Hello,

We lend powered hand prostheses to clinics for trial fitting. Each hand goes from wearer to wearer, gets knocked on door frames and tables, and usually comes back with one bad finger. We would like a left five-finger powered hand made for that life: about 100 a year, at no more than 6,000 euros each.

It should pass for a large adult's hand: at most 200 mm from wrist to middle fingertip, 100 mm across the knuckles without the thumb, and 650 g with its battery. Whatever sits below the wrist has 110 mm of forearm to live in.

Each fingertip must carry 0.4 kg. The fingers must close through 90° within a second, and an object must stay gripped when the power is off. The wrist should turn through at least 160° and the thumb swing through at least 80°. The wearer may set either with the other hand, but both must stay where they are put. A 200 N tug on the palm must not part it from the arm.

Our wearers' sockets end in a ring for a 37 mm tube, with four M4 screws in two opposite pairs, 17 mm apart along the arm. Two muscle electrodes and our 9 V charger share a six-pin M8 x 1 plug to IEC 61076-2-104.

A clinic technician must be able to change a damaged finger within 15 minutes with hand tools, and should see the state of the gearing without opening anything. The therapist reads the hand's state on the hand itself, and switches it off with one press. Use is indoors and dry. We expect 250,000 grasps from each hand.

The builder is a small precision-mechanics shop. It has no money for moulds, and it can't etch flexible film or cut sheet thinner than 0.3 mm.

Regards

**Design reasoning**

**What one fingertip asks of its knuckle**

A load of 0.4 kg is 4 N at the pad, some 80 mm from a long finger's knuckle. I want one motor per digit, so the middle joint has to follow the knuckle, and the motor then works against both. With the finger straight, which is within 1% of the worst posture, the middle joint turns 1.06 times as fast as the knuckle. The drive must give 4 N x (80 + 1.06 x 41.5) mm = 0.50 N m. I rate every digit at 0.55 N m, with 0.68 N m at peak. Closing in a second means more than 90°/s, for a finger must also start and stop.

**Motors in the fingers, not in the palm**

Motors in the palm could pull the fingers by cords. On a pulley of 7 mm radius, 0.50 N m puts 71 N on a cord, and a broken finger would mean opening the palm and re-rigging it. That can't be promised in 15 minutes at a clinic.

So each digit is a complete module with its own motor, gears and board. A 10 mm motor and its planetary head take up 27.5 mm of a 49.5 mm fingertip. Index, middle and ring finger are identical. Little finger and thumb have a shorter proximal segment, 28.8 mm between joints against 38.4.

**From 13,500 rpm to one closing a second**

The 16:1 planetary head drives a 16:24 bevel pair at the middle joint. From there spur gears of module 0.4 run back through the proximal segment, and the last pinion walks round a gear fixed to the knuckle base. A long finger has three 12:36 stages and one of 24:24, which only bridges its greater length; a short digit has the three alone. With the fingertip's own turning counted, that makes 674:1 and 622:1.

At 120°/s a long finger's rotor turns at 20 x 674 = 13,500 rpm. Short digits close at 130°/s, also with 13,500 rpm. With 20:28 in place of 24:24 a long finger would have 934:1, and even 14,000 rpm would give it just 90°/s. Its 90° would take the whole second, with nothing left for starting and stopping, and about 1.1 s on a nearly empty pack. The head is ordered for 15,000 rpm intermittent. The price decides for stock heads and bevel gears. The shop makes only the spur gears, which must fit the finger.

Twelve teeth would be undercut, so those pinions have a profile shift of +0.3 and their wheels -0.3. The shafts stay 9.6 mm apart.

**Holding with the power off**

A self-locking worm is the obvious brake, but it wastes at least half of what it is given. A short digit needs 0.55 N m / 622 / 0.54 = 1.6 mN m from its motor. With a worm that becomes 3.3 mN m, or 0.86 A at an estimated 3.8 mN m/A, and the finger's board is limited to 0.7 A.

Instead, 9.4 mm of the motor's flux ring is hardened 100Cr6 bearing steel, whose hysteresis drags on the rotor at any speed. I estimate 0.59 mN m with the bearings. Through the gearing that holds 0.59 x 674 / 0.50 = 0.8 N m at a long knuckle, and about 0.68 N m at a short one. Current at rated load is about 0.59 A in every digit. The ring has no moving part to wear.

**Knocks**

A drive that holds by itself also passes every knock into its teeth. So the bevel wheel isn't fixed to its shaft. Five disc springs press it on the flange of a bronze hub, with 98 N. At a friction of 0.12 on radii of 3 and 1.65 mm it slips at 55 mN m, where peak torque asks about 35. A 0.3 mm shim sets this; with 0.2 mm it would slip at 44. That limits a knock to an estimated 2.2 N m at a long knuckle.

After a slip the count of rotor turns is wrong, so the controller takes its zero anew at each full opening, when the gear plate meets a 3.5 mm pin in the base.

**A steel cage inside a plastic finger**

Gears this small need fixed centres, and plastic creeps. Two plates of 1.2 mm stainless spring steel, held 9 mm apart by pressed-in pillars, carry hardened 2 mm journals in bronze bushes. The cage runs before any housing goes on, and none of its screws clamps through plastic. One crossed link from base to fingertip bends the middle joint to 99° when the knuckle is at 90°.

Beyond the pillars a long finger's plates narrow to 6.8 mm, so the wheels there, 10 and 15 mm across, show beside them. In a short digit just the wheel's rim shows.

**Housings without moulds**

There are eight housing shapes, and at 100 hands a year without money for moulds they are filament prints. Clear PETG, sanded and clear-coated, lets the technician look in. One pair of fingertip shells serves all five digits, which keeps the number of shapes and the price down.

**Palm, thumb and wrist**

The palm is one PETG print. Every finger base, milled in 7075-T6, has the same shank with both rows of screw holes, so one part fits all four sockets. Two M2 screws pull it against steel sleeves bonded in the palm.

Motors for wrist and thumb swing would add two drives to the mass and the price, and the brief allows setting by hand. The thumb turns on a bought 1 N m torque hinge. The wrist turns on two greased O-rings. They press with some 540 N, and at a friction of 0.2 to 0.3 on a radius of 12.4 mm that gives 1.3 to 2 N m.

The wearer's ring fixes the tube at 37 mm. Its 31.5 mm bore takes two 14500 cells side by side, so the battery needs no room in the palm. Tube and stub are 6061-T6, hard anodised because they run on each other.

**Power and cables**

The pack gives 7.4 V. Digits are tightened three at a time within 1.8 A, or 13 W, behind a 2 A fuse. A flat cable 3.5 mm wide runs down each digit's back over a saddle at each joint, with a loop of slack in the palm. Its 12 µm copper bends at R4 or more where it moves. The shop can't etch film or cut thin laminations, so coils, return rings and cables are bought.

The back cover carries an OLED display. One button on the main board reaches through it and cuts all motors.

**Assembly and service**

Each cage is pressed together, greased and run in. Then come link, housings, drive and fingertip. Finished digits slide into the palm, and the main board and cover follow.

To change a finger, the technician takes out three cover screws, unplugs one flat cable, takes out two M2 screws and slides the finger out. The thumb can't be changed that way: its hinge is bonded in the palm behind the wrist stub, so a hand with a damaged thumb goes back to the workshop. The end cap unscrews to reach the battery.

**Check against the brief**

- Size: 181 mm from the palm's lower face to the fingertip, about 88 mm across the knuckles, 93 mm below that face, against 200, 100 and 110. Met if the wrist is counted from there; from the turning joint, 24 mm lower, the hand is 205 mm long. Which count applies is a question to the buyer; if it's the joint, palm or stub must lose 5 mm.
- Mass: estimated at 530 to 580 g against 650. Met on paper, to be weighed.
- 0.4 kg a fingertip: 0.50 N m needed, 0.55 rated. Met by calculation.
- Closing in a second: 90° at 120°/s takes 0.75 s at 7.4 V. On a nearly empty pack, at 6.5 V, a long finger takes about 1.1 x 674/934 = 0.8 s, which leaves 0.2 s for starting and stopping. Met by calculation, to be timed.
- Grip without power: each finger holds its 4 N by calculation, and the drag is still to be measured. The thumb holds only about 6 N. If two fingers pressed on it with 8 N or more, the pinch would ease to that once the hand is switched off. So the controller keeps the fingers' joint press on the thumb within what the thumb is measured to hold. At 6 N that is 3 N from each of two fingers, and still more than the thumb's own 4 N. Met by calculation.
- Wrist 180°, thumb 90°: met. Staying put: 0.4 kg at the thumb's tip asks 0.35 N m of its 1 N m hinge, met by calculation. 0.4 kg across each of four half-closed fingertips, some 72 mm from the wrist's axis, asks 1.15 N m. The thumb's load, up to 100 mm out, adds 0.4, and the wrist's friction may be as low as 1.3. So the wrist may slip under all five, and its O-ring grooves must be made shallower, for more squeeze. Whether it then holds, and lasts, is to be tested.
- 200 N tug, straight along the arm: 33 N on each of six wrist screws, 67 N on each of three palm inserts, 50 N on each socket screw. The M2.5 wrist screws, the thinnest, see only some 10 MPa. But the palm's middle lies about 20 mm beside the wrist's axis, and a tug there puts some 160 N on one insert. That printed PETG holds it isn't shown: sample inserts must be pulled before the palm is released.
- Socket ring and M8 plug: met, with a 37 mm tube, M4 screws 17 mm apart in two opposite pairs, and a six-pin M8 x 1 socket. The end cap, 38.5 mm across, must come off for the ring to slide on.
- Change in 15 minutes: to be tested for the four fingers, missed for the thumb. Its base must be split outside the palm, so that screws free the thumb from its hub; room for that joint and the cable has to be worked out.
- Gearing in view: the clarity of the coated prints is to be tested. The wheel next to the knuckle lies almost wholly behind the plates and shows mainly edge-on, between them. The planetary head's gears are hidden in their steel case; the buyer must be asked whether a motor-current reading on the display would do for them.
- Display and one-press switch: met.
- Knocks: the clutch yields when a digit is forced open or shut. A sideways blow, or one that bends an open finger back against its stop, goes straight into plates, pins and palm. To be tested.
- 250,000 grasps: to be tested. The head's ratings and life must be confirmed by its supplier.
- Price: not costed, so still open; parts and hours for 100 a year must be added up against 6,000 euros before release. Stock heads and bevel gears, one pair of fingertip shells for all digits, printed housings and the hand-set wrist and thumb serve it.

Weak spots I accept: the hand has no seals. The clutch depends on a handbook friction value, so each shaft is tried with a torque gauge. The fingertip's side plates have only 0.06 mm of play in all, less than the sheet's thickness scatters, so the pivot bushes' flanges are turned to suit the measured sheet, and the play is gauged at assembly.

**Next**

1. Draw the split thumb base and the shallower O-ring grooves. The model below has neither, and its release waits for both.
2. Time the closing at 7.4 and 6.5 V.
3. Get the buyer's answer on the length before the palm is released.

design.py (build123d, millimetres) builds the pieces and their assembly, and ends with product, the parts list, where each made piece names the folder of its shop programs. Its other words: bodies: what moves as one, the first standing still; joins: how the copies of a body hold; joints: a tree, each at 0 in the pose drawn; holds_by: the pair that keeps a setting, or hand, or load; flexible: thin and springy; stops: copies that meet at the end of a range; loops: pins that close a linkage; couples: gears, screws, belts and cables; cables: drawn only; order: each copy with the way it comes from, and how far; show: about six seconds of the product at work; stands: false if it is held, hung or bolted down; mounted: what a wall, door or bench holds; yearly: how many are made in a year; spec: the ratings, loads, sizes and flows of such a product; drives: what moves each axis; tools: tool points with their payload. Part 1 of 3:

FILE: design.py
"""Powered hand prosthesis, left: five self-contained digits on a printed palm and a wrist tube.

A digit's frame: X along the digit, Y toward its palm side, Z along its pivots. The coupling link lies at -Z.
"""

import functools
import math
import types

from build123d import *


# ---- Digits on the palm
SCREW_ROWS = (21, 25)  # depth of a finger's screws under its knuckle
# Knuckle x, y, z, splay, bend at the knuckle, screw row
FINGERS = {
    "index": (13.5, 8, 179, 4.5, 0, SCREW_ROWS[0]),
    "middle": (-8.5, 1, 186, 0, 0, SCREW_ROWS[1]),
    "ring": (-30.5, 2, 176, -4, 0, SCREW_ROWS[0]),
    "little": (-52, 10, 168, -6, 5, SCREW_ROWS[0]),
}
DIGITS = (*FINGERS, "thumb")
LONG, SHORT = DIGITS[:3], DIGITS[3:]
THUMB_PIVOT, THUMB_Z = (9, 11.5), 115
THUMB_ARM = 20  # from the swing axis to the knuckle
THUMB_SWING, THUMB_RISE, THUMB_BEND = 26, 14, 31
THUMB_SET_BACK = 18.5  # the thumb's tip is set back on its crank
FINGER_TRAVEL, THUMB_TRAVEL = 90, 60
SWING_RANGE, WRIST_TRAVEL = (0, 90), 90

# ---- Fits, on the diameter
RUN, PRESS, GLUE = 0.04, 0.02, 0.03
LEAD_IN = 0.15

# ---- Second reducer: tooth counts and planes
MODULE, BACKLASH, SHIFT = 0.4, 0.04, 0.3
PINION, WHEEL = 12, 36
STEP_PINION, STEP_WHEEL = 24, 24
SHIFTS = {PINION: SHIFT, WHEEL: -SHIFT, STEP_PINION: 0, STEP_WHEEL: 0}
PITCH = MODULE * (PINION + WHEEL) / 2  # from shaft to shaft
LONG_L, SHORT_L = 4 * PITCH, 3 * PITCH  # from the knuckle to the middle joint
ROOM, END_PLAY = 4.5, 0.08  # half the width between the gear plates, and the play at each shoulder of a shaft or knuckle pin
SHOULDER = ROOM - END_PLAY
THRUST_SHIFT = 0.04  # of the joint shaft's shoulders toward +z, where the bevel wheel's thrust holds it, so that its play stays out of the mesh
WHEEL_W, KNUCKLE_GEAR_W = 1.8, 3.4
WHEEL_EDGE = 0.5  # chamfer on the ends of a wheel's teeth, past which the bevel pinion swings as a finger closes
FIRST_Z, STEP_Z, SECOND_Z, KNUCKLE_Z = -4.3, -2.2, 2.5, -1.3  # lower face of each wheel
JOURNAL, SEAT, SHAFT_BODY = 2, 3, 3.7
SHORT_JOURNAL, LONG_JOURNAL = 1.25, 2.7  # in a shaft bush and in a pivot bush
# Pinion shafts: teeth, the pinion's two faces, the face that the wheel or hub is pressed against, lengths of the -z and the +z journal
SHAFTS = {
    "joint": (PINION, -4.3, -2.4, 2.3, (LONG_JOURNAL, LONG_JOURNAL)),
    "step": (STEP_PINION, -2.5, -0.3, FIRST_Z + WHEEL_W, (SHORT_JOURNAL, SHORT_JOURNAL)),
    "first": (PINION, 2.3, 4.3, FIRST_Z + WHEEL_W, (SHORT_JOURNAL, SHORT_JOURNAL)),
    "second": (PINION, 2.3, 4.3, STEP_Z + WHEEL_W, (SHORT_JOURNAL, SHORT_JOURNAL)),
    "last": (PINION, -1, SECOND_Z, SECOND_Z, (SHORT_JOURNAL, LONG_JOURNAL)),
}
BEVEL_PINION, BEVEL_WHEEL, BEVEL_FACE = 16, 24, 1.6
BEVEL_HUB, BEVEL_HUB_END = 4.4, 8.3
BEVEL_BORE, BEVEL_BOSS, BEVEL_FRONT, BEVEL_BACK = 4, 6.2, 2.2, 3.8

# ---- Slip clutch on the joint shaft: disc springs press the bevel wheel against the flange of a bronze hub
CLUTCH_SEAT, CLUTCH_D, CLUTCH_T = 2.5, 8, 0.6
DISC_D, DISC_BORE, DISC_T, DISC_H, DISCS = 6, 3.2, 0.3, 0.45, 5
SHIM_Z, SHIM_T = 0.1, 0.3  # a DIN 988 shim 3x6 sets the preload

# ---- Gear cage, pivots and coupling link
PLATE_T, PLATE_R, BROAD_R, LOBE_R = 1.2, 3.4, 4.6, 1.8
PLATE_Z = ROOM + PLATE_T
PILLAR_D, PILLAR_TAP, PILLAR_DRILL = 3, 4.6, 5.7
PILLAR_SEAT, PILLAR_NECK = 2.4, 2.3  # a pillar's end in the gear plate and in the housing
PILLAR_X, PILLAR_Y = 1.5 * PITCH, 7.8
BOSS_Z = PLATE_Z + 0.3  # the housings' bosses stand clear of the gear plates: the pillars alone set the cage's width
EAR_T, EAR_R = 1.2, 5.6  # the fingertip's side plates
EAR_Z, TIP_PLAY = PLATE_Z + 1, 0.03
FLANGE_D, FLANGE_T = 3.7, EAR_Z - PLATE_Z - TIP_PLAY  # of a pivot bush
LINK_T, LINK_W, EYE_WALL, EYE_PLAY = 0.8, 1.8, 1, 0.07
LINK_PIN, LINK_PIN_HEAD = 2, 3
BASE_PIN, BASE_PIN_HEAD, BASE_PIN_HEAD_T, STOP_PLAY = 3.5, 4.4, 0.5, 0.15
LINK_Z = PLATE_Z + 0.1
BASE_CRANK, TIP_CRANK = (5.6, -32), (5.2, 55)  # radius and angle of the link's pins
SMALL_THREAD, SMALL_PITCH, SMALL_HEAD_ROOM = 1.6, 0.35, 3.7  # for M1.6 pan heads, ISO 7045

# ---- The flat cable of a digit and its track: a saddle at each joint, and a close slot between them
FILM_T, FILM_W, FILM_LINES = 0.1, 3.5, 12
TRACKS, TRACK_PITCH = ("VM", "GND", "SCL", "SDA"), 1  # from the digit's +Z side, and from pole 1 of its socket on the main board
TIP_POLES, TIP_POLE_PITCH = ("VM", "VM", "GND", "GND", "SCL", "SDA"), 0.5  # the same at the finger board
SADDLE_R, SADDLE_T = 8.65, 0.9
GUIDE_H, GUIDE_W = 0.6, 4.4
GUIDE_Y = -SADDLE_R - GUIDE_H / 2
NOSE_R, SADDLE_ARC, NOSE_ARC = 4.5, 22, 63  # the middle joint's saddle ends in a tighter curve, clear of the bevel pinion
RIB_R, RIB_ROOT = 5.6, (-6.7, -3.9)  # its rib passes the bevel wheel, and slopes up past the first wheel
LIP_ANGLE, LIP_END = -24, -3.3  # the knuckle's saddle is a lip of the base, over the gear's idle teeth
LIP_Z = KNUCKLE_Z + KNUCKLE_GEAR_W
# A finger's rolling loop hangs under its socket: its moving leg beside the socket and over the board's face, and its radius
LOOPS, LOOP_L = {"index": (1.6, -2.5, 4.5), "middle": (6, 2.8, 4.2), "ring": (-5.7, 2.8, 4.2), "little": (-1, -2.8, 4.5)}, 18
THUMB_LOOP, THUMB_LOOP_R = (-10.5, 0.7), 4.1  # where the thumb's loop meets its fixed leg, under the board

# ---- Knuckle base and thumb base
TONGUE_R, TONGUE_Z, NECK_X, DOWEL_X = 7.2, -4.3, -8.5, -4.2
SHANK_END, SHANK_BACK, SHANK_FRONT, SHANK_W = -28, -6, 2, 13
BASE_THREAD, BASE_SCREW_Z, BASE_SCREW_SEAT = 2, 4.6, -15
BASE_SLEEVE_L = SHANK_BACK - BASE_SCREW_SEAT
SOCKET_RELIEF, LAND_END, LAND_MARGIN = 0.4, -13.5, 1.5  # a shank slides in between lands; its socket's corners and mouth are relieved
SOCKET_PLAY = 0.25  # over the shank's width and over its depth
HUB_R, HUB_BOTTOM, HUB_TOP, HUB_PLAY = 5.5, -11, 0.5, 0.4
HINGE_D, HINGE_L, WING_R, WING_W = 8, 9.5, 7.5, 3  # barrel of the thumb's torque hinge
PIVOT_D, PIVOT_L, PIVOT_FLAT = 4, 28, 1.5  # its shaft
HUB_SCREW_Y, HUB_THREAD, HUB_PITCH = -5, 3, 0.5  # set screw on the shaft's flat
THUMB_CABLE_Y, HUB_NECK_R = -6.5, 4  # the thumb's cable runs in a channel of the base, and round a neck of its hub
CHANNEL_TOP, CHANNEL_END, CHANNEL_R = THUMB_CABLE_Y + GUIDE_W / 2, -14.5, 3.5
GUARD_T, GUARD_END, GUARD_FLOOR = 0.9, -6, -9
KNUCKLE_SHANK = [(-9.3, SHANK_FRONT + 3, -3), (SHANK_END + 1, SHANK_FRONT - 1, 1), (SHANK_END + 1, SHANK_BACK + 1, 1), (-8.3, SHANK_BACK - 5, -5)]
THUMB_SHANK = [(-10, HUB_TOP + 3, -3), (-THUMB_ARM - HUB_R - 0.5, HUB_TOP, 0), (-THUMB_ARM - HUB_R - 0.5, HUB_BOTTOM, 0), (-12, HUB_BOTTOM + 4, 4)]

# ---- Fingertip drive, measured along the digit from the middle joint
MOUNT_X, MOUNT_END, MOUNT_H = 8.6, 15, 12.4
MOUNT_EDGE, MOUNT_EDGE_ANGLE = 1.4, 30  # the long edges of the mount's front face are bevelled, clear of the first wheel
EAR_END, EAR_SCREW_X = 12.6, 10.4
EAR_THREAD, EAR_PITCH, EAR_TAP, EAR_DRILL = 2, 0.4, 2.65, 3.3
EAR_DOWEL_Y, EAR_DOWEL, EAR_DOWEL_L = 4.3, 2, 18
MOUNT_DOWEL_HOLES = (EAR_DOWEL + GLUE, 2.1)  # the first locates the mount; in the second the dowel takes its distance from the side plates
SLEEVE_D, SLEEVE_BORE, SLEEVE_L = 3, 2.1, 0.8  # under the mount screw's head, so that it clamps metal and no plastic
HEAD_X, HEAD_L, HEAD_SEAT, HEAD_RATIO = 12, 10.5, 10.1, 16
NOSE_D, NOSE_PITCH, NOSE_L = 5, 0.5, 3  # M5x0.5 nose of the 10 mm planetary head; it holds the output bearing
PILOT_D, PILOT_L = 6, 1.5  # the same head's seat for the motor
OUTPUT_D, OUTPUT_X = 2, 3.7
MOTOR_D, CAN_L, CAN_BORE = 10, 15.6, 9
CAP_T, SPIGOT_L, CAP_HOLE = 0.7, 1.4, 3.2
CAN_X = HEAD_X + HEAD_L + CAP_T
CAN_END = CAN_X + CAN_L
RING_BORE, COIL_BORE, COIL_L = 7, 4.9, 12.4
COIL_X = CAN_X + (CAN_L - COIL_L) / 2
DRAG_RING_L = 9.4
RETURN_RING_L = COIL_L - DRAG_RING_L
DETENT_W, DETENT_H = 1.8, 0.1  # two ribs in the return ring
MAGNET_D, MAGNET_L = 4.5, 11.6
ROTOR_D, ROTOR_X, ROTOR_L = 1.5, 18.9, 22.5
BEARING_D, BEARING_W = 4, 1.2  # ball bearing 681X
SENSOR_D, SENSOR_L, SENSOR_X = 4, 1.5, 39.8
LEAD_R, LEAD_HOLE = 3.1, 1
BOARD_L, BOARD_W, BOARD_T = 24, 8, 1.2
BOARD_X, BOARD_Y = 30, 5.3
BOARD_PAD, BOARD_PAD_X = (8, 4, 0.5), 28  # foam between motor and board
TIP_SOCKET, TIP_SOCKET_X = (3.8, 5, 1), 39.5  # Hirose FH34SRJ-6S-0.5SH
FILM_END, FILM_END_X = (3, FILM_W, 0.3), 40.9  # the cable's stiffened end in that socket
CROSSING_X = 43.4  # the cable passes the ends of board and rotor
PHASE_PADS_X, PHASE_PITCH = 40.9, 1.2

# ---- Clear housings. Sections: x, back, palm side, half width, fullness
TIP_ROWS = [(-8, -10.3, 10, 9.7, 4), (12, -10.3, 10, 9.7, 4), (15, -10.1, 9.9, 9.6, 3.8), (21, -9.4, 9.8, 8.7, 3), (41, -8.8, 9.6, 8.3, 2.8)]
HOUSING_ROWS = {
    "long": [(0, -10.4, 10.4, 9.4, 4), (5, -10.6, 10.6, 9.4, 4), (14, -11.1, 11, 9.7, 4), (26, -10.9, 10.8, 9.7, 4), (39, -10.5, 10.5, 9.7, 4)],
    "short": [(0, -10.4, 10.4, 9.4, 4), (5, -10.6, 10.6, 9.4, 4), (14, -11.1, 11, 9.7, 4), (22, -10.8, 10.8, 9.7, 4), (29, -10.5, 10.5, 9.7, 4)],
    "thumb": [(-8, -3.5, 3.5, 9, 7), (-5, -7.3, 7, 9.4, 5), (0, -10.6, 9.4, 9.6, 3.6), (6, -12.6, 10.8, 9.8, 3.2), (13, -14, 12.6, 9.9, 3),
              (21, -14.5, 13.2, 9.9, 3), (29, -12, 10.5, 9.7, 3.4)],
}
TIP_L, TIP_WALL, CHEEK_R = 49.5, 1.4, 7.4
TIP_BACK_X, TIP_FRONT_X = 0.8, 9.6
WHEEL_NOTCH, WHEEL_NOTCH_W = 0.8, 2.8  # in the rim of the fingertip's palm side, for the first wheel
MOTOR_RIBS, HOLLOW_END = (17.8, 33), 43.8
PIVOT_EYE = 4.4  # the opening in a cheek over each pivot
TIP_SCREW_X, TIP_SCREW_SEAT = 46, 3.5
EAR_SCREW_SEAT, PILLAR_SCREW_SEAT = EAR_Z + EAR_T + SLEEVE_L, PLATE_Z + 1.5
BARREL_R, BARREL_W = 11.2, 9.8
GEAR_ROOM_R, INNER_Z = 9.4, 6.9
JOINT_GAP, THUMB_GAP = 1.8, 3.5
THUMB_CHEEK = [(-3.5, 0, 4.2), (3, -0.6, 8.1)]
THUMB_SCREW, THUMB_BOSS_R = (8.5, -11.3), 3  # a screw like the fingertip's closes the thumb's back

# ---- Palm
PALM_Z = 93
# Sections: z, little finger's edge, thumb's edge, back, palm side, arch across the hand, knuckle ridges, ball of the thumb
PALM_ROWS = [(PALM_Z, -35, 19.8, -20, 20.5, 0, 0, 0), (99, -38, 21.2, -20.4, 19, 0.3, 0, 2.5), (108, -43, 21.7, -20.5, 14, 1, 0, 7.5),
             (120, -50, 20.4, -20.2, 12, 2.5, 0, 7), (137, -60, 19.9, -18.6, 13, 5, 0.2, 3), (150, -64, 20.4, -16.8, 14, 6.5, 1.3, 0.5),
             (162, -65, 22, -15.2, 13, 7, 2.4, 0), (172, -64.5, 22, -13.4, 10, 7, 2.8, 0), (182, -63.5, 21.5, -11, 7, 7, 2.8, 0)]
PALM_FULLNESS, RIDGE_W = 3.5, 7
THENAR_X, THENAR_W = 14, 10
KNUCKLE_LINE = [(-67, 160), (-64.5, 165), (-59, 167.7), (-52, 168), (-45, 168.5), (-38, 172), (-30, 174), (-22, 174.2), (-15, 177), (-8, 179.3),
                (-2, 177.5), (3.5, 175.8), (10, 176), (17, 173.5), (21.5, 168), (24, 161)]
PALM_WALL, FLOOR_T = 4, 6.5
CAVITY_ROOF = [(22, 147), (3, 147), (-1, 154), (-17, 154), (-22, 144), (-39, 144), (-43, 137), (-66, 137)]
COVER_T, COVER_LUG, SEAM, LEDGE = 2, 1.5, 0.25, 1.5
COVER_OUTLINE = [(-30, 102, 3.5), (10, 104, 5.5), (7.3, 140.4, 7), (-10, 90, 60), (-50.5, 134, 3.5)]
COVER_SCREWS = [(10, 141, -9.5, 30), (11.2, 103.5, -13.5, -45), (-50.5, 134, -8, 190)]  # x, z, y of the boss, the way to its wall
WINDOW, WINDOW_AT, PANE_T = (26.5, 8), (-18.3, 119.7), 2
DISPLAY, DISPLAY_Y, DISPLAY_SHIFT = (38, 12), -16.6, 1.5  # 0.91 inch OLED module
BUTTON_AT, BUTTON_D = (-26, 104.5), 7
BUTTON_TOP, BUTTON_TRAVEL = -22.5, 2.5

# ---- Main board, in the palm's x and z
MAIN_Y, MAIN_T = -1.6, 1.6
MAIN_EDGE = 4  # the thumb's cable comes round this edge; the sockets of index and little finger stand on ears, in line with their cables
MAIN_OUTLINE = [(-30, 100.6), (-5, 100.6), (-5, 106.5), (MAIN_EDGE, 106.5), (MAIN_EDGE, 127), (12.3, 127), (12.3, 135), (MAIN_EDGE, 135), (MAIN_EDGE, 142), (-30, 142),
                (-41.5, 136.5), (-48.5, 128.2), (-44.7, 121.6), (-39.1, 124.8), (-30, 109)]
MAIN_SCREWS = [(-36, 134.5), (-18.5, 104.5), (0, 138)]
SOCKETS = {"index": (8.5, 131, 0), "middle": (-14.5, 137, 0), "ring": (-22.5, 135, 0), "little": (-43.3, 126.8, 30), "thumb": (-1, 110.7, 270),
           "display": (-1, 120.2, 90)}  # x, z, turn
BATTERY_SOCKET, WRIST_HEADER_AT = (-10, 104.5), (-10, 112)
SIGNAL_HEADER, WRIST_HEADER, POWER_HEADER = (6, 2.9, 4.3), (8, 2.9, 4.3), (5.9, 4.5, 6)  # JST SH of four and six poles, JST PH
FILM_HEADER, FILM_TAIL = (6, 3, 4.9), (5, 0.3, 5.5)  # upright socket for flat cable of four poles at 1 mm, and the cable's stiffened end
PLUG_H = 2
SWITCH_W, SWITCH_H = 5.8, 6
PLUNGER_W, PLUNGER_H = 2.4, 5

# ---- Wrist
TUBE_D, TUBE_BOTTOM, TUBE_TOP = 37, 5.5, 69
TUBE_BORE, BORE_TOP = 31.5, 66.3
SPIGOT_D, SPIGOT_PLAY, SPIGOT_BORE, SPIGOT_TOP = 28, 0.12, 21, 86
STUB_FLANGE, STUB_PILOT, STUB_PILOT_H, WRIST_HOLE = 6.5, 12, 1.5, 9
STUB_SCREW_R, STUB_SCREW_ANGLES = 10, (114, 234, 354)
STUB_SCREW_SEAT, STUB_HEAD_ROOM = 3.5, 6
FLUTES, FLUTE_ANGLE = 12, 9
FLUTE_D, FLUTE_DEPTH, FLUTE_H = 6, 1.2, 6.5
KEEPER_Z, KEEPER_ANGLES = 79, (-126, -96, -66, 54, 84, 114)  # screws whose tips run in the spigot's groove
GROOVE_W, KEEPER_GROOVE_D = 2.65, 24.4
ORINGS_Z, ORING_GROOVE_D = (71.9, 75.5), 24.7  # for O-rings 24x2
STOP_R, STOP_D = 12, 3
STOP_ANGLE, STOP_SCREW_Z = -85, 90.3  # the set screw under the palm locks the stop pin
STOP_DEPTH, STOP_TRACK_W = 2.5, 5
WRIST_THREAD, WRIST_PITCH, WRIST_HEAD = 2.5, 0.45, 5.6  # M2.5 countersunk, ISO 10642
M3_HOLE = 3.2
END_CAP_D, END_CAP_H, END_CAP_FLOOR = 38.5, 15.3, 2
CAP_THREAD, CAP_PITCH, CAP_RELIEF = 35, 1, 2  # M35x1
KNURL_H, KNURL_STARTS, KNURL_LEAD = 10.5, 28, 120
KNURL_DEPTH, KNURL_FLAT = 0.5, 0.4
COLLAR_D, COLLAR_Z, COLLAR_LOW, COLLAR_HIGH = 42, 55.5, 68.6, 83
COLLAR_SCREW_ANGLES = (40, 140)
DIMPLE_ARC, DIMPLE_PITCH, DIMPLE_ROWS = (-196, 14), 6, 9  # the collar's fine diamond grip
DIMPLE_W, DIMPLE_DEPTH, DIMPLE_STEP = 1.8, 0.4, 1.15
JACK_Z, JACK_ANGLE, JACK_SEAT = 62, 90, 22
JACK_D, JACK_L, JACK_FLANGE, JACK_SCREW_Y = 8, 10, (20.5, 10, 1.5), 7.5  # M8 socket with a two-hole flange
JACK_NOSE, JACK_THREAD_L, JACK_PITCH, JACK_BORE, JACK_DEPTH = 10.5, 7.5, 1, 5.6, 7.5  # its M8x1 barrel for the plug's nut, IEC 61076-2-104
ARM_SCREWS_Z, ARM_ANGLES = (28, 45), (0, 180)  # two rows of screws for the wearer's socket
ARM_THREAD, ARM_PITCH, ARM_HOLE, ARM_SPOT, ARM_SEAT = 4, 0.7, 4.2, 8, 17.75  # M4 button heads, ISO 7380, on spot faces
NUT_BAR, NUT_BAR_R, NUT_BAR_Z = (27, 9, 6.5), 1, sum(ARM_SCREWS_Z) / 2
CARRIER_ROOF = 1.2
PACK, PACK_Z, PACK_PLUG_Y = (14.6, 28.8, 52.5), 4, -3  # two protected 14500 cells
PACK_TOP = PACK_Z + PACK[2]

BOTTOM = (Align.CENTER, Align.CENTER, Align.MIN)
TOP = (Align.CENTER, Align.CENTER, Align.MAX)


def polar(radius, angle):
    return radius * math.cos(math.radians(angle)), radius * math.sin(math.radians(angle))


def turned(profile):
    """The face of a turned part's half section, from (radius, z) points."""
    return Plane.XZ * Face(Wire.make_polygon(profile))


def contour(circles):
    """The face inside a taut band round (x, y, radius) circles, counter-clockwise. A negative radius is a hollow."""
    headings = [math.atan2(b[1] - a[1], b[0] - a[0]) + math.asin((a[2] - b[2]) / math.dist(a[:2], b[:2])) for a, b in zip(circles, circles[1:] + circles[:1])]
    touch = lambda c, heading: (c[0] + c[2] * math.sin(heading), c[1] - c[2] * math.cos(heading))
    edges = []
    for k, circle in enumerate(circles):
        before, after = headings[k - 1], headings[k]
        sweep = (after - before) % math.tau - math.tau * (circle[2] < 0)
        if circle[2]:
            edges.append(Edge.make_three_point_arc(*(touch(circle, before + sweep * t) for t in (0, 0.5, 1))))
        edges.append(Edge.make_line(touch(circle, after), touch(circles[(k + 1) % len(circles)], after)))
    return Face(Wire(edges))


def eased(rows, count):
    """Rows at even steps, on curves through the given rows that never overshoot them."""
    steps = [math.hypot(b[0] - a[0], max(abs(v - u) for u, v in zip(a[1:4], b[1:4]))) for a, b in zip(rows, rows[1:])]
    rates = [[(v - u) / h for u, v in zip(a, b)] for a, b, h in zip(rows, rows[1:], steps)]
    slopes = [rates[0], *([2 * p * q / (p + q) if p * q > 0 else 0 for p, q in zip(a, b)] for a, b in zip(rates, rates[1:])), rates[-1]]
    out = []
    for i in range(count):
        s, k = i * sum(steps) / (count - 1), 0
        while k < len(steps) - 1 and s > steps[k]:
            s, k = s - steps[k], k + 1
        t, h = s / steps[k], steps[k]
        out.append([(1 + 2 * t) * (1 - t) ** 2 * a + t * (1 - t) ** 2 * h * p + t * t * (3 - 2 * t) * b + t * t * (t - 1) * h * q
                    for a, b, p, q in zip(rows[k], rows[k + 1], slopes[k], slopes[k + 1])])
    return out


def half_body(rows, count, under=0):
    """One half of a digit's housing, lofted along X through rounded sections that stand on z = -under."""
    wires = []
    for x, back, front, half, fullness in eased(rows, count):
        turns = [k * math.pi / 14 for k in range(15)]
        reach = [(abs(math.cos(t)) ** fullness + abs(math.sin(t)) ** fullness) ** (-1 / fullness) for t in turns]
        points = [Vector(x, (front + back) / 2 + (front - back) / 2 * r * math.cos(t), (half + under) * r * math.sin(t) - under) for r, t in zip(reach, turns)]
        wires.append(Wire([Edge.make_spline(points, parameters=list(range(15))), Edge.make_line(points[-1], points[0])]))
    return Solid.make_loft(wires)


@functools.cache
def tip_body(wall=0):
    """Half a fingertip with its dome; with a wall, the room inside it."""
    rows = [(x, back + wall, front - wall, half - wall, fullness) for x, back, front, half, fullness in TIP_ROWS]
    x, back, front, half, fullness = rows[-1]
    middle = (back + front) / 2
    for angle in (15, 30, 45, 60, 72, 82):
        scale, rise = polar(1, angle)
        rows.append((x + (TIP_L - wall - x) * rise, middle + (back - middle) * scale ** 0.85, middle + (front - middle) * scale ** 0.85, half * scale ** 0.85, fullness))
    return half_body(rows, 26, 0.3 if wall else 0)


@functools.cache
def palm_body(wall=0):
    """The palm, lofted upward through arched sections with a ridge behind each knuckle; with a wall, what lies that far under its skin."""
    wires = []
    for z, left, right, back, front, arch, ridge, thenar in eased(PALM_ROWS, 13):
        left, right, back, front = left + 1.1 * wall, right - wall, back + wall, front - wall
        points = []
        for k in range(48):
            across, side = polar(1, 7.5 * k)
            x = (left + right) / 2 + (right - left) / 2 * across
            height = math.copysign(max(1 - abs(across) ** PALM_FULLNESS, 0) ** (1 / PALM_FULLNESS), side)
            ridges = ridge * sum(math.exp(-((x - finger[0]) / RIDGE_W) ** 2) for finger in FINGERS.values())
            swell = ridges if height < 0 else thenar * math.exp(-((x - THENAR_X) / THENAR_W) ** 2)
            points.append(Vector(x, (back + front) / 2 + ((front - back) / 2 + swell) * height + arch * across ** 2, z))
        slope = lambda k: (points[(k + 1) % 48] - points[k - 1]) / 2
        wires.append(Wire([Edge.make_spline([points[k % 48] for k in range(a, b + 1)], [slope(a), slope(b % 48)], parameters=list(range(a, b + 1)), scale=False)
                           for a, b in ((0, 12), (12, 24), (24, 36), (36, 48))]))
    return Solid.make_loft(wires)


def tooth_angle(teeth, radius, shift=0):
    """Half the angle that a 20 degree involute tooth covers at a radius."""
    pressure = math.radians(20)
    involute = lambda a: math.tan(a) - a
    base = MODULE * teeth / 2 * math.cos(pressure)
    thickness = MODULE * (math.pi / 2 + 2 * shift * math.tan(pressure)) - BACKLASH
    return math.degrees(thickness / (MODULE * teeth) + involute(pressure) - involute(math.acos(min(base / radius, 1))))


def tip_radius(teeth):
    return MODULE * (teeth / 2 + 1 + SHIFTS[teeth])


@functools.cache
def gear_face(teeth):
    """A spur gear's outline, with a tooth on +X."""
    tip = tip_radius(teeth)
    root = tip - 2.25 * MODULE
    flank = [(r, tooth_angle(teeth, r, SHIFTS[teeth])) for r in (root, root + 0.45 * (tip - root), tip)]
    edges = []
    for k in range(teeth):
        middle = 360 * k / teeth
        rising, falling = [polar(r, middle - a) for r, a in flank], [polar(r, middle + a) for r, a in reversed(flank)]
        edges += [Edge.make_three_point_arc(*rising), Edge.make_line(rising[-1], falling[0]), Edge.make_three_point_arc(*falling),
                  Edge.make_line(falling[-1], polar(root, middle + 360 / teeth - flank[0][1]))]
    return Face(Wire(edges))


def bevel_cone(teeth, mate):
    """A bevel gear with its apex at the origin: a function from (share of the cone distance, height over the pitch cone) to (radius, z), and one tooth gap."""
    cone, distance = math.atan2(teeth, mate), MODULE * math.hypot(teeth, mate) / 2
    point = lambda share, height: (share * (distance * math.sin(cone) + height * math.cos(cone)), share * (distance * math.cos(cone) - height * math.sin(cone)))
    virtual = teeth / math.cos(cone)
    flank = []
    for height in (h * MODULE for h in (-1.25, -0.5, 0, 0.5, 1.2)):
        radius = MODULE * virtual / 2 + height
        along, across = polar(radius, 180 / virtual - tooth_angle(virtual, radius))
        flank.append((along - MODULE * virtual / 2, across))
    section = flank + [(height, -across) for height, across in reversed(flank)]
    gap = Solid.make_loft([Wire.make_polygon([(point(share, h)[0], share * w, point(share, h)[1]) for h, w in section]) for share in (0.6, 1.1)], ruled=True)
    return point, 1 - BEVEL_FACE / distance, gap


def link_length(length):
    (ax, ay), (bx, by) = polar(*BASE_CRANK), polar(*TIP_CRANK)
    return math.hypot(length + bx - ax, by - ay)


def middle_bend(length, knuckle_bend):
    """How far the link bends the middle joint."""
    x, y = polar(BASE_CRANK[0], BASE_CRANK[1] - knuckle_bend)
    span = math.hypot(x - length, y)
    corner = math.acos((span ** 2 + TIP_CRANK[0] ** 2 - link_length(length) ** 2) / (2 * span * TIP_CRANK[0]))
    return math.degrees(math.atan2(y, x - length) % math.tau - corner) - TIP_CRANK[1]


def length_of(digit):
    return LONG_L if digit in LONG else SHORT_L


def bend_of(digit):
    return THUMB_BEND if digit == "thumb" else FINGERS[digit][4]


def set_back(digit):
    return THUMB_SET_BACK if digit == "thumb" else 0


def tip_pin(digit):
    return polar(TIP_CRANK[0], TIP_CRANK[1] + set_back(digit))


THUMB_BASE = Pos(*THUMB_PIVOT, THUMB_Z) * Rot(0, 0, THUMB_SWING) * Pos(THUMB_ARM, 0, 0) * Rot(90, 0, 0)


def knuckle(digit):
    """The frame of a digit's base."""
    if digit == "thumb":
        return THUMB_BASE * Rot(0, 0, THUMB_RISE)
    x, y, z, splay = FINGERS[digit][:4]
    return Pos(x, y, z) * Rot(0, splay - 90, 0)


def proximal(digit):
    return knuckle(digit) * Rot(0, 0, bend_of(digit))


def fingertip(digit):
    return proximal(digit) * Pos(length_of(digit), 0, 0) * Rot(0, 0, middle_bend(length_of(digit), bend_of(digit)) - set_back(digit))


def facing_back(x, y, z):
    """A place in the palm whose Z points out through the back of the hand."""
    return Pos(x, y, z) * Rot(90, 0, 0)


def radial(angle, radius, z):
    """A place on the wrist whose Z points outward."""
    return Rot(0, 0, angle) * Pos(radius, 0, z) * Rot(0, 90, 0)


PILLARS = [(PILLAR_X, side * PILLAR_Y) for side in (1, -1)]
EAR_DOWELS = [(EAR_SCREW_X, side * EAR_DOWEL_Y) for side in (1, -1)]
JACK = radial(JACK_ANGLE, JACK_SEAT, JACK_Z)
JACK_SCREWS = [JACK * Pos(0, side * JACK_SCREW_Y, 0) for side in (1, -1)]
ARM_SCREWS = [radial(angle, ARM_SEAT, z) for angle in ARM_ANGLES for z in ARM_SCREWS_Z]
NUT_BARS = [radial(angle, TUBE_BORE / 2, NUT_BAR_Z) for angle in ARM_ANGLES]
NUT_BAR_HOLES = [(NUT_BAR_Z - z, 0) for z in ARM_SCREWS_Z]


# ---- Clear housings of the digits

@functools.cache
def tip_half():
    with BuildPart() as half:
        add(tip_body())
        # Side outline: a round cheek over the joint, relieved on the palm side
        with BuildSketch():
            Circle(CHEEK_R)
            Polygon((TIP_BACK_X, -12), (TIP_L + 1, -12), (TIP_L + 1, 12), (TIP_FRONT_X + 1, 12), (TIP_FRONT_X, 9), (TIP_FRONT_X - 2, CHEEK_R - 0.4), (TIP_BACK_X, CHEEK_R - 0.4), align=None)
        extrude(amount=12, both=True, mode=Mode.INTERSECT)
        # Hollow round the motor, between the ribs that carry it and the board
        with BuildPart(mode=Mode.SUBTRACT):
            add(tip_body(TIP_WALL))
            with Locations((MOUNT_END + 1.2, 0, 0)):
                Box(HOLLOW_END - MOUNT_END - 1.2, 30, 30, align=(Align.MIN, Align.CENTER, Align.CENTER), mode=Mode.INTERSECT)
            with Locations(*[(x, 0, 0) for x in MOTOR_RIBS]):
                Box(1.6, 30, 30, mode=Mode.SUBTRACT)
            with Locations((BOARD_X + BOARD_L / 2 + 0.2, BOARD_Y - 0.6, GUIDE_W / 2 + 0.3)):  # stop for the board's corner, beside the cable
                Box(5, 5, 10, align=Align.MIN, mode=Mode.SUBTRACT)
        with BuildSketch(Plane.YZ.offset(MOUNT_END - 1)):
            Circle(MOTOR_D / 2 + 0.2)
            with Locations((-5.8, 0)):
                Rectangle(3, GUIDE_W)
        extrude(amount=CAN_END - MOUNT_END, mode=Mode.SUBTRACT)
        with BuildSketch(Plane.YZ.offset(BOARD_X)):
            with Locations((BOARD_Y + BOARD_T, 0)):
                Rectangle(BOARD_T + 0.4, BOARD_W + 0.4, align=(Align.MAX, Align.CENTER))
            with Locations((BOARD_Y + BOARD_T / 2, 0)):
                Rectangle(BOARD_T + 2.6, BOARD_W - 1.2)
        extrude(amount=BOARD_L / 2 + 0.2, both=True, mode=Mode.SUBTRACT)
        # Room for the joint and the motor mount, and the cable's way over them
        with BuildSketch():
            Polygon((-9, -9), (TIP_BACK_X, -9), (TIP_BACK_X, -6.8), (MOUNT_END + 0.2, -6.8), (MOUNT_END + 0.2, 6.8), (TIP_FRONT_X, 6.8), (TIP_FRONT_X, 12), (-9, 12), align=None)
        extrude(amount=EAR_Z + EAR_T, both=True, mode=Mode.SUBTRACT)
        with BuildSketch():
            roof, floor, mouth = GUIDE_Y - GUIDE_H / 2, GUIDE_Y + GUIDE_H / 2, SADDLE_R + 0.3
            Polygon((TIP_BACK_X - 0.5, roof - 0.35), (3, roof), (mouth + 2, roof), (MOUNT_END + 2, roof + 1), (MOUNT_END + 2, -5.6), (MOUNT_END - 2, -5.6),
                    (MOUNT_END - 2, floor + 0.6), (mouth + 1.2, floor), (mouth, floor + 0.3), (mouth, -5.6), (TIP_BACK_X - 0.5, -5.6), align=None)
        extrude(amount=GUIDE_W / 2 + 0.3, both=True, mode=Mode.SUBTRACT)
        # The cheek stands clear of the side plate, which carries the joint's load
        with BuildSketch():
            Polygon((-9, -9), (TIP_BACK_X, -9), (TIP_BACK_X, -6.8), (CHEEK_R - 1, -6.8), (CHEEK_R - 1, 12), (-9, 12), align=None)
        extrude(amount=EAR_Z + EAR_T + 0.2, both=True, mode=Mode.SUBTRACT)
        Cylinder(PIVOT_EYE / 2, 12, align=BOTTOM, mode=Mode.SUBTRACT)
        with Locations((*tip_pin("index"), EAR_Z), (*tip_pin("thumb"), EAR_Z)):
            Cylinder(1.8, EAR_T + 0.7, align=BOTTOM, mode=Mode.SUBTRACT)
        with Locations((EAR_SCREW_X, 0, EAR_SCREW_SEAT)):
            Cylinder(2.2, 3, align=BOTTOM, mode=Mode.SUBTRACT)
            Cylinder(SLEEVE_D / 2 + 0.1, 3, mode=Mode.SUBTRACT)
        with Locations(*EAR_DOWELS):
            Cylinder(EAR_DOWEL / 2 + 0.12, 12, align=BOTTOM, mode=Mode.SUBTRACT)
    return half.part


def make_tip_housing_right():
    """The half on the digit's +Z side, which takes the head of the tip screw."""
    with BuildPart() as housing:
        add(tip_half())
        with Locations((TIP_SCREW_X, 0, TIP_SCREW_SEAT)):
            Cylinder(SMALL_HEAD_ROOM / 2, 6, align=BOTTOM, mode=Mode.SUBTRACT)
            Cylinder(1, 10, mode=Mode.SUBTRACT)
    return housing.part


def make_tip_housing_left():
    with BuildPart() as housing:
        add(tip_half())
        with Locations((TIP_SCREW_X, 0, 0)):
            Cylinder(0.7, 2 * 5.2, mode=Mode.SUBTRACT)
        mirror(about=Plane.XY, mode=Mode.REPLACE)
        # A closed finger stops on its housings, with the first wheel's teeth free in this notch
        with Locations((TIP_FRONT_X + WHEEL_NOTCH, 0, FIRST_Z + WHEEL_W / 2)):
            Box(2 * WHEEL_NOTCH, 12, WHEEL_NOTCH_W, align=(Align.MAX, Align.MIN, Align.CENTER), mode=Mode.SUBTRACT)
    return housing.part


@functools.cache
def proximal_half(kind):
    length = LONG_L if kind == "long" else SHORT_L
    travel, gap, window = (THUMB_TRAVEL, THUMB_GAP, -75) if kind == "thumb" else (FINGER_TRAVEL, JOINT_GAP, -125)
    with BuildPart() as half:
        if kind != "thumb":
            Cylinder(BARREL_R, BARREL_W, align=BOTTOM, rotation=(0, 0, 180))
            fillet(half.edges().sort_by(Axis.Z)[-1], 3)
        add(half_body(HOUSING_ROWS[kind], 12))
        # What the fingertip sweeps as it bends
        with BuildSketch(Pos(length, 0, 0)):
            Circle(CHEEK_R + 0.5)
            with Locations((-gap, 0)):
                Rectangle(10, 40, align=(Align.MIN, Align.CENTER))
            with Locations(Rot(0, 0, middle_bend(length, travel) - set_back(kind))):
                Polygon((0, 0), (30, 0), (30, 10.5), (TIP_FRONT_X - 0.3, 10.5), (TIP_FRONT_X - 0.4, 9.2), (TIP_FRONT_X - 2.2, CHEEK_R + 0.1), (0, CHEEK_R + 0.1), align=None)
        extrude(amount=12, both=True, mode=Mode.SUBTRACT)
        # Gear room, and the window in which the base swings
        with BuildSketch(Plane.YZ):
            RectangleRounded(2 * GEAR_ROOM_R - 0.4, 2 * INNER_Z, 2.5)
        extrude(amount=length, mode=Mode.SUBTRACT)
        with BuildSketch():
            Circle(GEAR_ROOM_R)
            Polygon((4, 0), (4, 15), (-15, 15), (-15, -15), polar(16, window), (0, 0), align=None)
        extrude(amount=INNER_Z + 0.2, both=True, mode=Mode.SUBTRACT)
        if kind == "thumb":  # its cheek ends in a blunt rim
            with BuildSketch():
                Polygon((4, 0), (4, 15), (-15, 15), (-15, -15), polar(16, window), (0, 0), align=None)
                add(contour(THUMB_CHEEK), mode=Mode.SUBTRACT)
            extrude(amount=12, both=True, mode=Mode.SUBTRACT)
        # Bosses that sit on the pillars' ends, under the screws' heads
        with BuildSketch(Plane.XY.offset(BOSS_Z)):
            with Locations(*PILLARS):
                Circle(LOBE_R + 0.3)
        extrude(amount=INNER_Z - BOSS_Z + 0.2)
        with Locations(*[(x, y, BOSS_Z) for x, y in PILLARS]):
            Box(6, 2 * LOBE_R + 0.4, 8, align=TOP, mode=Mode.SUBTRACT)
            Cylinder(PILLAR_NECK / 2 + 0.1, 8, mode=Mode.SUBTRACT)
        with BuildSketch(Plane.XY.offset(PILLAR_SCREW_SEAT)):
            with Locations(*[(x, 1.5 * y) for x, y in PILLARS]):
                SlotCenterToCenter(PILLAR_Y, SMALL_HEAD_ROOM, rotation=90)
        extrude(amount=4, mode=Mode.SUBTRACT)
        # The cable's slot: a floor that keeps it off the gears, and a roof that rises gently behind the back pillar
        roof, floor, inside = GUIDE_Y - GUIDE_H / 2, GUIDE_Y + GUIDE_H / 2, SADDLE_T - SADDLE_R
        with BuildSketch():
            for start, end in ((PILLAR_X - 9, PILLAR_X - 4.8), (PILLAR_X + 3, length - gap)):
                with Locations((start, inside)):
                    Rectangle(end - start, 2, align=(Align.MIN, Align.MAX))
            with Locations((length, 0)):
                Polygon((RIB_ROOT[0], inside), (-gap, inside), (-gap, -RIB_R), (RIB_ROOT[1], -RIB_R), align=None)
        extrude(amount=GUIDE_W / 2 + SADDLE_T)
        with BuildSketch():
            Polygon((3, roof), (PILLAR_X - 9, roof), (PILLAR_X - 3, roof - 0.55), (PILLAR_X + 3, roof - 0.55), (PILLAR_X + 9, roof), (length, roof), (length, floor),
                    (PILLAR_X + 5.5, floor), (PILLAR_X + 2.5, floor + 0.25), (PILLAR_X - 7, floor), (PILLAR_X - 9.5, floor + 0.3), (3, floor + 0.3), align=None)
        extrude(amount=GUIDE_W / 2, both=True, mode=Mode.SUBTRACT)
        # The floor runs on round the middle joint as a saddle, over which the cable is drawn
        with BuildSketch(Pos(length, 0, 0)):
            with BuildLine(mode=Mode.PRIVATE) as spine:
                run = Line((-gap - 1, (floor + inside) / 2), (0, (floor + inside) / 2))
                arc = JernArc(run @ 1, run % 1, SADDLE_R - SADDLE_T / 2, SADDLE_ARC - set_back(kind))
                nose = JernArc(arc @ 1, arc % 1, NOSE_R - SADDLE_T / 2, NOSE_ARC)
            add(Face(spine.wire().offset_2d(SADDLE_T / 2)))
            Polygon((-gap, inside - 0.4), arc @ 0, arc @ 1, nose @ 0.5, nose @ 1, (0, -RIB_R), (-gap, -RIB_R), align=None)
        extrude(amount=GUIDE_W / 2)
    return half.part


def proximal_housing(kind, left):
    with BuildPart() as housing:
        add(proximal_half(kind))
        # Seats for the ends of the pivot bushes
        with Locations((0, 0), *[(PITCH, 0)] * (not left)):
            Cylinder(SEAT / 2 + 0.15, EAR_Z + EAR_T + 0.3, align=BOTTOM, mode=Mode.SUBTRACT)
        with Locations((0, 0, EAR_Z + EAR_T + 0.3)):
            Cylinder(PIVOT_EYE / 2, 4, align=BOTTOM, mode=Mode.SUBTRACT)
        if kind == "thumb":
            with Locations((*THUMB_SCREW, GUIDE_W / 2)):
                Box(2 * THUMB_BOSS_R, THUMB_BOSS_R, INNER_Z - GUIDE_W / 2, align=(Align.CENTER, Align.MIN, Align.MIN))
            with Locations((*THUMB_SCREW, 0)):
                Cylinder(0.7 if left else 1, 2 * 5.2, mode=Mode.SUBTRACT)
            if not left:
                with Locations((*THUMB_SCREW, TIP_SCREW_SEAT)):
                    Cylinder(SMALL_HEAD_ROOM / 2, 6, align=BOTTOM, mode=Mode.SUBTRACT)
        if left:
            # Track for the base pin's head
            with BuildSketch():
                with BuildLine(mode=Mode.PRIVATE):
                    track = CenterArc((0, 0), BASE_CRANK[0], BASE_CRANK[1] + 5, -FINGER_TRAVEL - 10)
                SlotArc(track, BASE_PIN_HEAD + 0.6)
            extrude(amount=EAR_Z + BASE_PIN_HEAD_T + 0.5, mode=Mode.SUBTRACT)
            mirror(about=Plane.XY, mode=Mode.REPLACE)
    return housing.part


def make_long_housing_right():
    return proximal_housing("long", False)


def make_long_housing_left():
    return proximal_housing("long", True)


def make_short_housing_right():
    return proximal_housing("short", False)


def make_short_housing_left():
    return proximal_housing("short", True)


def make_thumb_housing_right():
    return proximal_housing("thumb", False)


def make_thumb_housing_left():
    return proximal_housing("thumb", True)


# ---- Palm

def cover_outline(grown, corners=COVER_OUTLINE):
    return Plane.XZ * contour([(x, z, r + grown) for x, z, r in corners])


def hinge_outline():
    """Barrel of the thumb's torque hinge, with the wing that keys it in the palm."""
    with BuildSketch() as outline:
        Circle(HINGE_D / 2)
        Rectangle(WING_R, WING_W, align=(Align.MAX, Align.CENTER))
    return outline.sketch

@functools.cache
def shank_socket():
    """The room for a knuckle base and its cable. A land of each side wall and of the front wall guides the shank; its two screws draw it on their sleeves in the back wall."""
    length, depth, corner = -SHANK_END, SHANK_FRONT - SHANK_BACK, (Align.MIN, Align.MAX, Align.CENTER)
    land = lambda face, play: [(SHANK_END, face + play), (LAND_END, face + play), (LAND_END + 3 * SOCKET_RELIEF, face + SOCKET_RELIEF), (SHANK_END, face + SOCKET_RELIEF)]
    with BuildPart() as room:
        with Locations((SHANK_END, SHANK_FRONT + SOCKET_RELIEF, 0)):
            Box(length, depth + SOCKET_RELIEF, SHANK_W + 2 * SOCKET_RELIEF, align=corner)
        with BuildSketch():
            Polygon(*land(SHANK_FRONT, SOCKET_PLAY), align=None)
        extrude(amount=SHANK_W / 2 - LAND_MARGIN, both=True, mode=Mode.SUBTRACT)
        with BuildSketch(Plane.XZ.offset(depth / 2 - SHANK_FRONT)):
            Polygon(*land(SHANK_W / 2, SOCKET_PLAY / 2), align=None)
            mirror(about=Plane.XZ)
        extrude(amount=depth / 2 - LAND_MARGIN, both=True, mode=Mode.SUBTRACT)
        # The cable's way widens under the floor, where its tail must pass
        with Locations((SHANK_END - 8, SHANK_BACK + 1, 0)):
            Box(8 + length, 2.7, GUIDE_W, align=corner)
            Box(9, 2.7, FILM_TAIL[0] + 0.4, align=corner)
    return room.part


def make_palm_chassis():
    with BuildPart() as palm:
        add(palm_body())
        fillet(palm.faces().sort_by(Axis.Z)[0].edges(), 3)
        with BuildSketch(Plane.XZ):
            with BuildLine():
                Spline(*KNUCKLE_LINE)
                Polyline(KNUCKLE_LINE[-1], (KNUCKLE_LINE[-1][0], 0), (KNUCKLE_LINE[0][0], 0), KNUCKLE_LINE[0])
            make_face()
        extrude(amount=30, both=True, mode=Mode.INTERSECT)
        fillet(palm.faces().filter_by(GeomType.EXTRUSION)[0].edges(), 2.5)
        # Rebate for the back cover
        with BuildPart(mode=Mode.SUBTRACT):
            extrude(cover_outline(SEAM), 30)
            add(palm_body(COVER_T + 0.3), mode=Mode.SUBTRACT)
        # Room for the electronics, less the thumb's column and the bosses of cover and board
        with BuildPart(mode=Mode.SUBTRACT):
            add(palm_body(PALM_WALL))
            with BuildSketch(Plane.XZ):
                Polygon((CAVITY_ROOF[-1][0], PALM_Z + FLOOR_T), (CAVITY_ROOF[0][0], PALM_Z + FLOOR_T), *CAVITY_ROOF, align=None)
            extrude(amount=30, both=True, mode=Mode.INTERSECT)
            extrude(cover_outline(-LEDGE), 30)
            extrude(cover_outline(SEAM, COVER_OUTLINE[::4]), 30)  # no ledge along the steep edge
            with BuildSketch(Plane.XY.offset(PALM_Z)):
                add(contour([(*THUMB_PIVOT, 9.5), (20, 10, 7.5), (6, 20, 8)]))
            extrude(amount=38, mode=Mode.SUBTRACT)
            for x, z, y, way in COVER_SCREWS:
                with BuildSketch(facing_back(x, y, z) * Rot(0, 0, way)):
                    with Locations((5, 0)):
                        SlotCenterToCenter(10, 6)
                extrude(amount=-6.5, mode=Mode.SUBTRACT)
            with Locations(*main_screws(MAIN_T)):
                Cylinder(3, 25, align=TOP, mode=Mode.SUBTRACT)
        with Locations(*cover_screws(0)):
            Cylinder(3.3, 10, align=BOTTOM, mode=Mode.SUBTRACT)
        with Locations(*cover_screws(0), *main_screws(MAIN_T)):
            Cylinder(1.5, 5.2, align=TOP, mode=Mode.SUBTRACT)
        # A socket, a cable way and two holes for screw sleeves for each finger, and room for its knuckle
        for name, (x, y, z, splay, bend, screws) in FINGERS.items():
            outward = {"index": -3, "little": 3}.get(name, 0)
            with BuildSketch(knuckle(name) * Pos(0, 0, outward)):
                add(contour([(0, 0, BARREL_R + 0.6), (20, -BARREL_R - 0.7, 0), (20, 20, 0), (-BARREL_R - 0.7, 20, 0)]))
            extrude(amount=11.6 + abs(outward), both=True, mode=Mode.SUBTRACT)
            with Locations(knuckle(name)):
                add(shank_socket(), mode=Mode.SUBTRACT)
            with Locations(*base_screws(name)):
                Cylinder(2.15, 15, align=BOTTOM, mode=Mode.SUBTRACT)
                Cylinder(SLEEVE_D / 2 + 0.1, BASE_SLEEVE_L + 1, align=TOP, mode=Mode.SUBTRACT)
        # Thumb: the slot whose ends stop its base, the way for its cable, and the seats of its hinge
        with BuildSketch(Pos(*THUMB_PIVOT, THUMB_Z + HUB_BOTTOM - HUB_PLAY)):
            add(contour([(0, 0, HUB_R), *[(*polar(22, THUMB_SWING + angle), HUB_R) for angle in SWING_RANGE]]))
            Circle(HUB_R + 0.4)
        extrude(amount=HUB_TOP - HUB_BOTTOM + 2 * HUB_PLAY, mode=Mode.SUBTRACT)
        with BuildSketch(Pos(*THUMB_PIVOT, THUMB_Z + THUMB_CABLE_Y)):
            add(contour([(0, 0, HUB_R - 0.2), (-10, -6.5, 4.7), (-2, -8, 3.5)]))
        extrude(amount=2.8, both=True, mode=Mode.SUBTRACT)
        with BuildSketch(Pos(*THUMB_PIVOT, PALM_Z)):
            add(hinge_outline())
            offset(amount=0.15)
        extrude(amount=HINGE_L, mode=Mode.SUBTRACT)
        with Locations((*THUMB_PIVOT, PALM_Z)):
            Cylinder(PIVOT_D / 2 + 0.12, PIVOT_L + 2, align=BOTTOM, mode=Mode.SUBTRACT)
        # Wrist face: pilot, cable hole and three inserts
        with Locations((0, 0, PALM_Z)):
            Cylinder(STUB_PILOT / 2 + 0.2, STUB_PILOT_H + 1.2, align=BOTTOM, mode=Mode.SUBTRACT)
            Cylinder(WRIST_HOLE / 2, FLOOR_T + 1, align=BOTTOM, mode=Mode.SUBTRACT)
            with Locations(*[polar(STUB_SCREW_R, a) for a in STUB_SCREW_ANGLES]):
                Cylinder(2, FLOOR_T - 1.2, align=BOTTOM, mode=Mode.SUBTRACT)
    return palm.part


def base_screws(finger):
    return [knuckle(finger) * Pos(-FINGERS[finger][5], BASE_SCREW_SEAT, side * BASE_SCREW_Z) * Rot(90, 0, 0) for side in (1, -1)]


def make_base_sleeve():
    """Bonded in the palm's back. A finger's screw clamps it to the knuckle base, so that no plastic carries the preload."""
    return sleeve(SLEEVE_D, SLEEVE_BORE, BASE_SLEEVE_L)


def make_back_cover():
    with BuildPart() as cover:
        extrude(cover_outline(0), 30)
        add(palm_body(), mode=Mode.INTERSECT)
        # Hollow, less the screw bosses and the frame that holds the display
        with BuildPart(mode=Mode.SUBTRACT):
            add(palm_body(COVER_T))
            with Locations(*cover_screws(0)):
                Cylinder(3, 12, align=BOTTOM, mode=Mode.SUBTRACT)
            with Locations(facing_back(WINDOW_AT[0] + DISPLAY_SHIFT, DISPLAY_Y + 2.5, WINDOW_AT[1])):
                Box(DISPLAY[0] + 3.2, DISPLAY[1] + 3.2, 10, align=BOTTOM, mode=Mode.SUBTRACT)
        with Locations(facing_back(WINDOW_AT[0], DISPLAY_Y, WINDOW_AT[1])):
            Box(*WINDOW, 10, mode=Mode.SUBTRACT)
            with Locations((DISPLAY_SHIFT, 0)):
                Box(DISPLAY[0] + 0.6, DISPLAY[1] + 0.6, 5, align=TOP, mode=Mode.SUBTRACT)
        with Locations(facing_back(BUTTON_AT[0], 0, BUTTON_AT[1])):
            Cylinder(BUTTON_D / 2 + 0.45, 30, align=BOTTOM, mode=Mode.SUBTRACT)
        with Locations(*cover_screws(COVER_LUG)):
            Cylinder(2.2, 10, align=BOTTOM, mode=Mode.SUBTRACT)
            Cylinder(1.2, 10, mode=Mode.SUBTRACT)
    return cover.part


def cover_screws(out):
    return [facing_back(x, y - out, z) for x, z, y, way in COVER_SCREWS]


def main_screws(deep):
    return [facing_back(x, MAIN_Y + deep, z) for x, z in MAIN_SCREWS]


def make_button():
    """Cap that is bonded on the power switch's plunger."""
    length = MAIN_Y - SWITCH_H - BUTTON_TRAVEL - 0.5 - BUTTON_TOP
    with BuildPart() as button:
        Cylinder(BUTTON_D / 2, length, align=BOTTOM)
        fillet(button.edges().sort_by(Axis.Z)[-1], 1.2)
        Box(PLUNGER_W + 0.1, PLUNGER_W + 0.1, PLUNGER_H - BUTTON_TRAVEL - 0.5, align=BOTTOM, mode=Mode.SUBTRACT)
    return button.part


def make_window():
    with BuildPart() as pane:
        with BuildSketch():
            RectangleRounded(WINDOW[0] - 0.5, WINDOW[1] - 0.5, 0.4)
        extrude(amount=PANE_T)
    return pane.part


def make_main_board():
    with BuildPart() as board:
        with BuildSketch() as outline:
            Polygon(*[(x, z - PALM_Z) for x, z in MAIN_OUTLINE], align=None)
            fillet(outline.vertices(), 1)
            with Locations(*[(x, z - PALM_Z) for x, z in MAIN_SCREWS]):
                Circle(1.1, mode=Mode.SUBTRACT)
        extrude(amount=MAIN_T)
    return board.part


# ---- Motor: slotless and brushless, built by the maker

def make_motor_can():
    """Holds the stator and both caps in line; it is not magnetic, for the two rings carry the flux."""
    with BuildPart() as can:
        Cylinder(MOTOR_D / 2, CAN_L, align=BOTTOM)
        Cylinder(CAN_BORE / 2, CAN_L, align=BOTTOM, mode=Mode.SUBTRACT)
        chamfer(can.edges(Select.LAST).filter_by(GeomType.CIRCLE), LEAD_IN)
    return can.part


def cap_profile(pilot):
    """From the bore outward: the spigot that is bonded in the can stands on z = 0, then the flange, then the pilot if there is one."""
    seat, spigot, top = (BEARING_D + GLUE) / 2, (CAN_BORE - GLUE) / 2, SPIGOT_L + CAP_T
    nose = [((PILOT_D - RUN) / 2, top), ((PILOT_D - RUN) / 2, top + PILOT_L - 0.2), ((PILOT_D - RUN) / 2 - 0.2, top + PILOT_L)] if pilot else []
    return [(seat, 0), (spigot - 0.2, 0), (spigot, 0.2), (spigot, SPIGOT_L), (MOTOR_D / 2, SPIGOT_L), (MOTOR_D / 2, top), *nose,
            (CAP_HOLE / 2, top + PILOT_L * pilot), (CAP_HOLE / 2, BEARING_W), (seat, BEARING_W)]


def make_motor_front_cap():
    with BuildPart() as cap:
        revolve(turned(cap_profile(True)), Axis.Z)
    return cap.part


def make_motor_rear_cap():
    with BuildPart() as cap:
        revolve(turned(cap_profile(False)), Axis.Z)
        with Locations((0, LEAD_R)):
            Cylinder(LEAD_HOLE / 2, 10, mode=Mode.SUBTRACT)
    return cap.part


def sleeve(outer, bore, length):
    with BuildPart() as part:
        Cylinder(outer / 2, length, align=BOTTOM)
        Cylinder(bore / 2, length, align=BOTTOM, mode=Mode.SUBTRACT)
    return part.part


def pin(diameter, length, lead_in=0.2):
    with BuildPart() as part:
        Cylinder(diameter / 2, length, align=BOTTOM)
        chamfer(part.edges().filter_by(GeomType.CIRCLE), lead_in)
    return part.part


def make_return_ring():
    """The rotor's poles rest on the two ribs, as a detent."""
    with BuildPart() as ring:
        with BuildSketch():
            Circle((CAN_BORE - RUN) / 2)
            Circle(RING_BORE / 2, mode=Mode.SUBTRACT)
            with PolarLocations(RING_BORE / 2 - DETENT_H, 2):
                Rectangle(0.5, DETENT_W, align=(Align.MIN, Align.CENTER))
        extrude(amount=RETURN_RING_L)
    return ring.part


def make_drag_ring():
    """Hysteresis brake: the longer part of the flux's return is hard chrome steel, which drags on the rotor at rest as at speed, and doesn't wear."""
    with BuildPart() as ring:
        add(sleeve(CAN_BORE - RUN, RING_BORE, DRAG_RING_L))
        chamfer(ring.faces().sort_by(Axis.Z)[-1].edges(), LEAD_IN)
    return ring.part


def make_coil():
    """Its outermost turn of film leaves a gap for each of the ring's ribs, which clock it to the Hall sensors."""
    with BuildPart() as coil:
        add(sleeve(RING_BORE - RUN, COIL_BORE, COIL_L))
        with PolarLocations((RING_BORE - RUN) / 2 - DETENT_H, 2):
            Box(1, DETENT_W + 0.1, COIL_L, align=(Align.MIN, Align.CENTER, Align.MIN), mode=Mode.SUBTRACT)
    return coil.part


def make_rotor_shaft():
    return pin(ROTOR_D, ROTOR_L)


def make_rotor_magnet():
    return sleeve(MAGNET_D, ROTOR_D + GLUE, MAGNET_L)


def make_sensor_magnet():
    return sleeve(SENSOR_D, ROTOR_D + GLUE, SENSOR_L)


def make_bearing_outer_ring():
    with BuildPart() as ring:
        add(pin(BEARING_D, BEARING_W, LEAD_IN))
        Cylinder(1.4, BEARING_W, align=BOTTOM, mode=Mode.SUBTRACT)
    return ring.part


def make_bearing_inner_ring():
    return sleeve(2.7, ROTOR_D, BEARING_W)


def make_planetary_case():
    """Bought 10 mm planetary head; its threaded nose points to -z."""
    back = HEAD_L - PILOT_L - 0.2
    with BuildPart() as case:
        revolve(turned([(1.02, -NOSE_L), (NOSE_D / 2, -NOSE_L), (NOSE_D / 2, 0), (MOTOR_D / 2, 0), (MOTOR_D / 2, HEAD_L), (PILOT_D / 2, HEAD_L),
                        (PILOT_D / 2, back), (4.2, back), (4.2, 0.8), (1.02, 0.8)]), Axis.Z)
    return case.part


def make_planetary_output():
    with BuildPart() as output:
        revolve(turned([(0, OUTPUT_X - HEAD_X), (OUTPUT_D / 2, OUTPUT_X - HEAD_X), (OUTPUT_D / 2, 0.85), (4.15, 0.85), (4.15, 6.7), (0, 6.7)]), Axis.Z)
        with Locations((1.75, 0, BEVEL_HUB_END - HEAD_X)):
            Box(2, 3, 10, align=TOP, mode=Mode.SUBTRACT)
    return output.part


def make_planetary_sun():
    return sleeve(2.6, ROTOR_D, 1.8)


def make_finger_board():
    with BuildPart() as board:
        with BuildSketch():
            RectangleRounded(BOARD_L, BOARD_W, 0.5)
        extrude(amount=BOARD_T)
    return board.part
